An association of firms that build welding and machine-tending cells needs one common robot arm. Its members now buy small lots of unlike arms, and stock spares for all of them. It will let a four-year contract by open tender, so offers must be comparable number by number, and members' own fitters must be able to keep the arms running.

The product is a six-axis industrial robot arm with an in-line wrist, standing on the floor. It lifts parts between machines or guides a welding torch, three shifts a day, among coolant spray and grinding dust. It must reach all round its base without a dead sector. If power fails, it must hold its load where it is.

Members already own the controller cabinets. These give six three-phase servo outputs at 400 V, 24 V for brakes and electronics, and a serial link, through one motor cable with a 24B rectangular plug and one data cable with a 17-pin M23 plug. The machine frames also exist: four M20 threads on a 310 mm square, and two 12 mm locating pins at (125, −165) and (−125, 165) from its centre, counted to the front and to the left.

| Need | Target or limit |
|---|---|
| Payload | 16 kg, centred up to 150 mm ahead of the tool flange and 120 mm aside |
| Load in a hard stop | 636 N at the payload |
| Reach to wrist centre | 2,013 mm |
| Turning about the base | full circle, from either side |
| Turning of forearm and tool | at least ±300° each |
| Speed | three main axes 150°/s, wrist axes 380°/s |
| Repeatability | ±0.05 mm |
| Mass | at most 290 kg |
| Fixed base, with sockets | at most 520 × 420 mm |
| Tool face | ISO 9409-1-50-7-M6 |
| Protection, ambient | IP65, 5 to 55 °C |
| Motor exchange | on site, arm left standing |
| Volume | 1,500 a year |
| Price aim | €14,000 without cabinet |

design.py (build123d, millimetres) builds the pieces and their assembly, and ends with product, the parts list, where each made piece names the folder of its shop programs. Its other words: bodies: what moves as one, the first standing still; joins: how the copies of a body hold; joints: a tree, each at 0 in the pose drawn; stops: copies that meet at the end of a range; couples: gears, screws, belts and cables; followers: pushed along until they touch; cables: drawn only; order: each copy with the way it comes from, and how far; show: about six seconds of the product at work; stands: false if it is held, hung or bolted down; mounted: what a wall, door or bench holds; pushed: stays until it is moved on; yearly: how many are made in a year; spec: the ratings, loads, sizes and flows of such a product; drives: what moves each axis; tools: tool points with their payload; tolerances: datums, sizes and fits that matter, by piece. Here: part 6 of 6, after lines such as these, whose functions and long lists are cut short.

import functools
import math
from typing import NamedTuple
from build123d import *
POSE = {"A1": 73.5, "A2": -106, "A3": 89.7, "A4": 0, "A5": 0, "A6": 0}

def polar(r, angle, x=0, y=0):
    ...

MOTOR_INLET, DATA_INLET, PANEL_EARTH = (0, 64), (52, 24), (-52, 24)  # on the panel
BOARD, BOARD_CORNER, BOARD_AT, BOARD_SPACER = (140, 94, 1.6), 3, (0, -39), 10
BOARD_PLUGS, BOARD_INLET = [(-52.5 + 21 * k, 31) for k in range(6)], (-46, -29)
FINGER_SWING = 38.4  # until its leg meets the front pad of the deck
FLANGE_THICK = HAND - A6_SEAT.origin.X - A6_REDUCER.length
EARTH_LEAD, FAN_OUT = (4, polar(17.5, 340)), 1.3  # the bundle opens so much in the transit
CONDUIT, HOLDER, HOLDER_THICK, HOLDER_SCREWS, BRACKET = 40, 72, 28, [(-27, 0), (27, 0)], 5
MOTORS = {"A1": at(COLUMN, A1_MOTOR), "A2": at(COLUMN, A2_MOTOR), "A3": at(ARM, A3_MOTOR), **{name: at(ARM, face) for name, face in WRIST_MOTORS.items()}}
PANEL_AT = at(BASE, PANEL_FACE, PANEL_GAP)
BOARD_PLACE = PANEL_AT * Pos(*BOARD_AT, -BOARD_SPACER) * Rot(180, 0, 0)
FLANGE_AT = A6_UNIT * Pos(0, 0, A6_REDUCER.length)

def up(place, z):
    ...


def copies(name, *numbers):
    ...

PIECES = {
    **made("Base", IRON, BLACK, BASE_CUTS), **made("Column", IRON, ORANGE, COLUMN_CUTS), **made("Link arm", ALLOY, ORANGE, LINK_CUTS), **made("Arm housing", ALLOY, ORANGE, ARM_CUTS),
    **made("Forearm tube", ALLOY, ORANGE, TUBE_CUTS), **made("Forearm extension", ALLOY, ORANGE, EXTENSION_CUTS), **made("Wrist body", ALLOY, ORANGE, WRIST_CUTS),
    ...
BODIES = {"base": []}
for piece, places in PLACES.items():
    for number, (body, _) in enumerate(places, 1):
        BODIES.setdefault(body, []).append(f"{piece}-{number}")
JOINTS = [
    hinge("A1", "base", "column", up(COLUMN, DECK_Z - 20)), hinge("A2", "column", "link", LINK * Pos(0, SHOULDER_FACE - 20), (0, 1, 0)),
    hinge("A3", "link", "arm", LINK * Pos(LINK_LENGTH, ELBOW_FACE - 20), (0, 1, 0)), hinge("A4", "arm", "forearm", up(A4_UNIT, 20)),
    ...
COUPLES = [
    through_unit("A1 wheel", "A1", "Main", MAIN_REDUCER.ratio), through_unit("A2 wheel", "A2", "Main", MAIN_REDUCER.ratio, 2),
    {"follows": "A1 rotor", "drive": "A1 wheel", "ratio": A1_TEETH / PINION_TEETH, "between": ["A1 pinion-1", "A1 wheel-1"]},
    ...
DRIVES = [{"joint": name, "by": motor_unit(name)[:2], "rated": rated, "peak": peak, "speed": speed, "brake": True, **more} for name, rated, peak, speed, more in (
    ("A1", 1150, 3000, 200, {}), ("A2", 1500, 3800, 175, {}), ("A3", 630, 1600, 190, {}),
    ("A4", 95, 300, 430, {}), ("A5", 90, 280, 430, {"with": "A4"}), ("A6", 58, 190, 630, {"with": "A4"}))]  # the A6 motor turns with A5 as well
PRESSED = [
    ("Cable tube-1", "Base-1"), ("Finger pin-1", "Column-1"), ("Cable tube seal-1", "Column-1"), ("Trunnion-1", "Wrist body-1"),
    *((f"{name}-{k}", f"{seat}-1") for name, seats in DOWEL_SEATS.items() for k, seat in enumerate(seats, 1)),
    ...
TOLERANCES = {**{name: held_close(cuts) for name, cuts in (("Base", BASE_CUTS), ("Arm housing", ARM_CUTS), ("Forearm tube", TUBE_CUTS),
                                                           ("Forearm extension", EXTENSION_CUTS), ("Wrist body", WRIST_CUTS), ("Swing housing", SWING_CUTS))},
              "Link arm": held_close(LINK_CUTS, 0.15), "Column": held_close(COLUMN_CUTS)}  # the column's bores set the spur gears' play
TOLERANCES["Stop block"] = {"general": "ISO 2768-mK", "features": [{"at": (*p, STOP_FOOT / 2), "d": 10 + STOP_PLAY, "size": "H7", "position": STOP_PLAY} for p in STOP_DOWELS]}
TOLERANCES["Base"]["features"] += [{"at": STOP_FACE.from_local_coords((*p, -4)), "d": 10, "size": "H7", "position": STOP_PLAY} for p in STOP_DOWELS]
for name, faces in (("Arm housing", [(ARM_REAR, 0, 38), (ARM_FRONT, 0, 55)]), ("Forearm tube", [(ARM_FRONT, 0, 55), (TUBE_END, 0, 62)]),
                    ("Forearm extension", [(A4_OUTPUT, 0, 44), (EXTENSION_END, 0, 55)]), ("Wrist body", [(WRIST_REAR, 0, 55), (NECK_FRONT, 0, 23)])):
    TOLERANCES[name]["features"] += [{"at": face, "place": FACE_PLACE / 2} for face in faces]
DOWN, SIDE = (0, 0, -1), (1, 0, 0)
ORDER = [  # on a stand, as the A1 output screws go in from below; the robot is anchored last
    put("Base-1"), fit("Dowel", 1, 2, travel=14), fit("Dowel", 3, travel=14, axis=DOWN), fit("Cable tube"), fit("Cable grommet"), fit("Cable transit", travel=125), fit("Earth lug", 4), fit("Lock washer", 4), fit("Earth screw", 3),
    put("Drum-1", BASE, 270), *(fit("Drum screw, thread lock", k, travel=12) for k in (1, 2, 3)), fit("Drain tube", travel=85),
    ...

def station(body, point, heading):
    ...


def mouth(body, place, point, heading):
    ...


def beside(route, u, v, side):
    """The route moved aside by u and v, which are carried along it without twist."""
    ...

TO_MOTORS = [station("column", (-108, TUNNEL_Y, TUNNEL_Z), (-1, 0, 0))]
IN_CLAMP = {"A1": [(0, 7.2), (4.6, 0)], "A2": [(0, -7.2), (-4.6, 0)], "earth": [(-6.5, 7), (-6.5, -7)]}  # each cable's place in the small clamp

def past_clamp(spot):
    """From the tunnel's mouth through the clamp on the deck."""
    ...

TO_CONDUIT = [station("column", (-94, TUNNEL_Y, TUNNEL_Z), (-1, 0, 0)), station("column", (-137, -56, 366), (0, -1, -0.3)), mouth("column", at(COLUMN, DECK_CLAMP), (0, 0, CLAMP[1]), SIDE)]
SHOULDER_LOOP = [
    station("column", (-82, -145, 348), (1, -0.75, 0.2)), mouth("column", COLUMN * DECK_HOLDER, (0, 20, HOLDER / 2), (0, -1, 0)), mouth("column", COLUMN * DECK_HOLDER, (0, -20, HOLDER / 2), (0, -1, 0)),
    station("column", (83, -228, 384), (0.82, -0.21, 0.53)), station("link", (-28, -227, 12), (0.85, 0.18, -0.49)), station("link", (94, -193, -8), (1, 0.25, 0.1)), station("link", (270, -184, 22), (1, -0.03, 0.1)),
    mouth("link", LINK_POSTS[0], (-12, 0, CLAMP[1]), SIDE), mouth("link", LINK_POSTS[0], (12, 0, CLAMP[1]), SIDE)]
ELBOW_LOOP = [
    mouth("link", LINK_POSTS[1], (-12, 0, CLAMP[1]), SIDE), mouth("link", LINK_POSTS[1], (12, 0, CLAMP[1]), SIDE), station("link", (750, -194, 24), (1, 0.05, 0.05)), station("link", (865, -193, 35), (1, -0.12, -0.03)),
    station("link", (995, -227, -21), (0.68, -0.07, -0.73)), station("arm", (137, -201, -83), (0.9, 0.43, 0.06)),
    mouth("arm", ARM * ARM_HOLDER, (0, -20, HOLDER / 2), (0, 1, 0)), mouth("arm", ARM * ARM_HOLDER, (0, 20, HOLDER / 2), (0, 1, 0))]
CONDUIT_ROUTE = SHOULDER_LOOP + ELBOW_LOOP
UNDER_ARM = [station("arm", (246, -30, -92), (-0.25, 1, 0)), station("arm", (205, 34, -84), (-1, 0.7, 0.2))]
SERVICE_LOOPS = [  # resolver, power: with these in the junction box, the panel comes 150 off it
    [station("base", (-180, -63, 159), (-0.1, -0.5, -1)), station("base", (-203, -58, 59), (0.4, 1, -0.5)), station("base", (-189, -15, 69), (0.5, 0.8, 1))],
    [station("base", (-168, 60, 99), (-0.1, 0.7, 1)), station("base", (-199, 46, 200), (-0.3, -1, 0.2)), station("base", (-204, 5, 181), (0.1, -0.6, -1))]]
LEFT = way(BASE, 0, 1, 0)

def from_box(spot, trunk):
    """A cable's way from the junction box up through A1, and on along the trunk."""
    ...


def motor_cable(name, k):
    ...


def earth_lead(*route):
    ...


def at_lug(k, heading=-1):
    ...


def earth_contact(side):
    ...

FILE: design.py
# The earth goes from lug to lug: inlet, base and panel, column, link, arm
EARTH_ROUTE, EARTH_BREAK = beside(TO_CONDUIT[1:] + CONDUIT_ROUTE + UNDER_ARM, *polar(17.5, 270), LEFT), len(TO_CONDUIT[1:] + SHOULDER_LOOP)
CABLES = [
    earth_lead(earth_contact(-1), station("base", (-208, -20, 40), (0, 1, -0.2)), station("base", (-184, 22, 37), (1, 0, 0)), station("base", (-160, -14, 39), (0, -1, 0.2)), at_lug(3)),
    earth_lead(earth_contact(0), at_lug(4)),
    earth_lead(earth_contact(1), *SERVICE_LOOPS[1], *from_box(EARTH_LEAD[1], TO_MOTORS), *past_clamp(IN_CLAMP["earth"][0]), station("column", (-112, 128, 330), (1, 0.3, 0)), at_lug(0)),
    earth_lead(at_lug(1, 1), station("column", (-108, 136, 326), (-1, -0.3, 0)), *([body, point, -heading] for body, point, heading in past_clamp(IN_CLAMP["earth"][1])[::-1]),
               *EARTH_ROUTE[:EARTH_BREAK], station("link", (566, -178, 0), (0, 1, -0.6)), station("link", (520, -154, -6), (-1, 0, 0)), station("link", (200, -154, 4), (-1, 0, 0)), at_lug(5)),
    earth_lead(at_lug(6, 1), station("link", (800, -155, -6), (-1, 0, 0)), station("link", (640, -155, -6), (-1, 0, 0)), station("link", (592, -178, 0), (0, -1, 0.6)), *EARTH_ROUTE[EARTH_BREAK:], at_lug(2)),
    *(motor_cable(name, k) for name in MOTORS for k in (0, 1)),
    *({"d": CONDUIT, "finish": "black plastic", "through": loop} for loop in (SHOULDER_LOOP, ELBOW_LOOP)),  # corrugated conduits round the cables of A3 to A6
    {"d": 6, "finish": "black rubber", "through": [mouth("base", PANEL_AT, (*DATA_INLET, -10), DOWN), mouth("base", PANEL_AT, (20, 28, -55), (-0.7, -0.7, 0)), mouth("base", BOARD_PLACE, (*BOARD_INLET, BOARD[2]), DOWN)]}]

product = {
    "name": "Six-axis industrial robot arm, 16 kg payload, 2013 mm reach",
    "yearly": 1500,
    "pieces": PIECES,
    "bodies": BODIES,
    "joins": [*([a, b, "press"] for a, b in PRESSED), ["Brush seal-1", "Drum-1", "clamp"]],
    "joints": JOINTS,
    "stops": [{"joint": "stop finger", "at": s * FINGER_SWING, "between": ["Stop finger-1", "Column-1"]} for s in (1, -1)],
    "couples": COUPLES,
    "followers": [{"joint": "stop finger", "between": ["Stop finger-1", *copies("Stop buffer")], "pushed": True}],
    "drives": DRIVES,
    "tolerances": TOLERANCES,
    "tools": [{"on": "Tool flange-1", "at": up(FLANGE_AT, FLANGE_THICK).position, "payload_kg": 16}],
    "cables": CABLES,
    "order": ORDER,
    "show": [{"move": {"A1": -60, "A2": 50, "A3": 10, "A5": 55}, "seconds": 1.3}, {"move": {"A2": 75, "A3": 15, "A5": 15, "A6": 180}, "seconds": 0.9},
             {"move": {"A2": 25, "A3": -10, "A5": 70}, "seconds": 0.9}, {"move": {"A1": 70, "A2": 45, "A4": 90, "A5": -70, "A6": -180}, "seconds": 1.5},
             {"move": {name: 0 for name in POSE}, "seconds": 1.4}],
    "stands": False,
    "mounted": ["Base-1", *copies("Anchor screw")],
    "spec": {"grams": 260000, "volts": 400, "ip": 65, "celsius": [5, 55], "mates": [["Tool flange-1", "PCD 50"]],
             "loads": [{"on": "Tool flange-1", "newtons": 636, "way": [0, 0, -1]}]}}
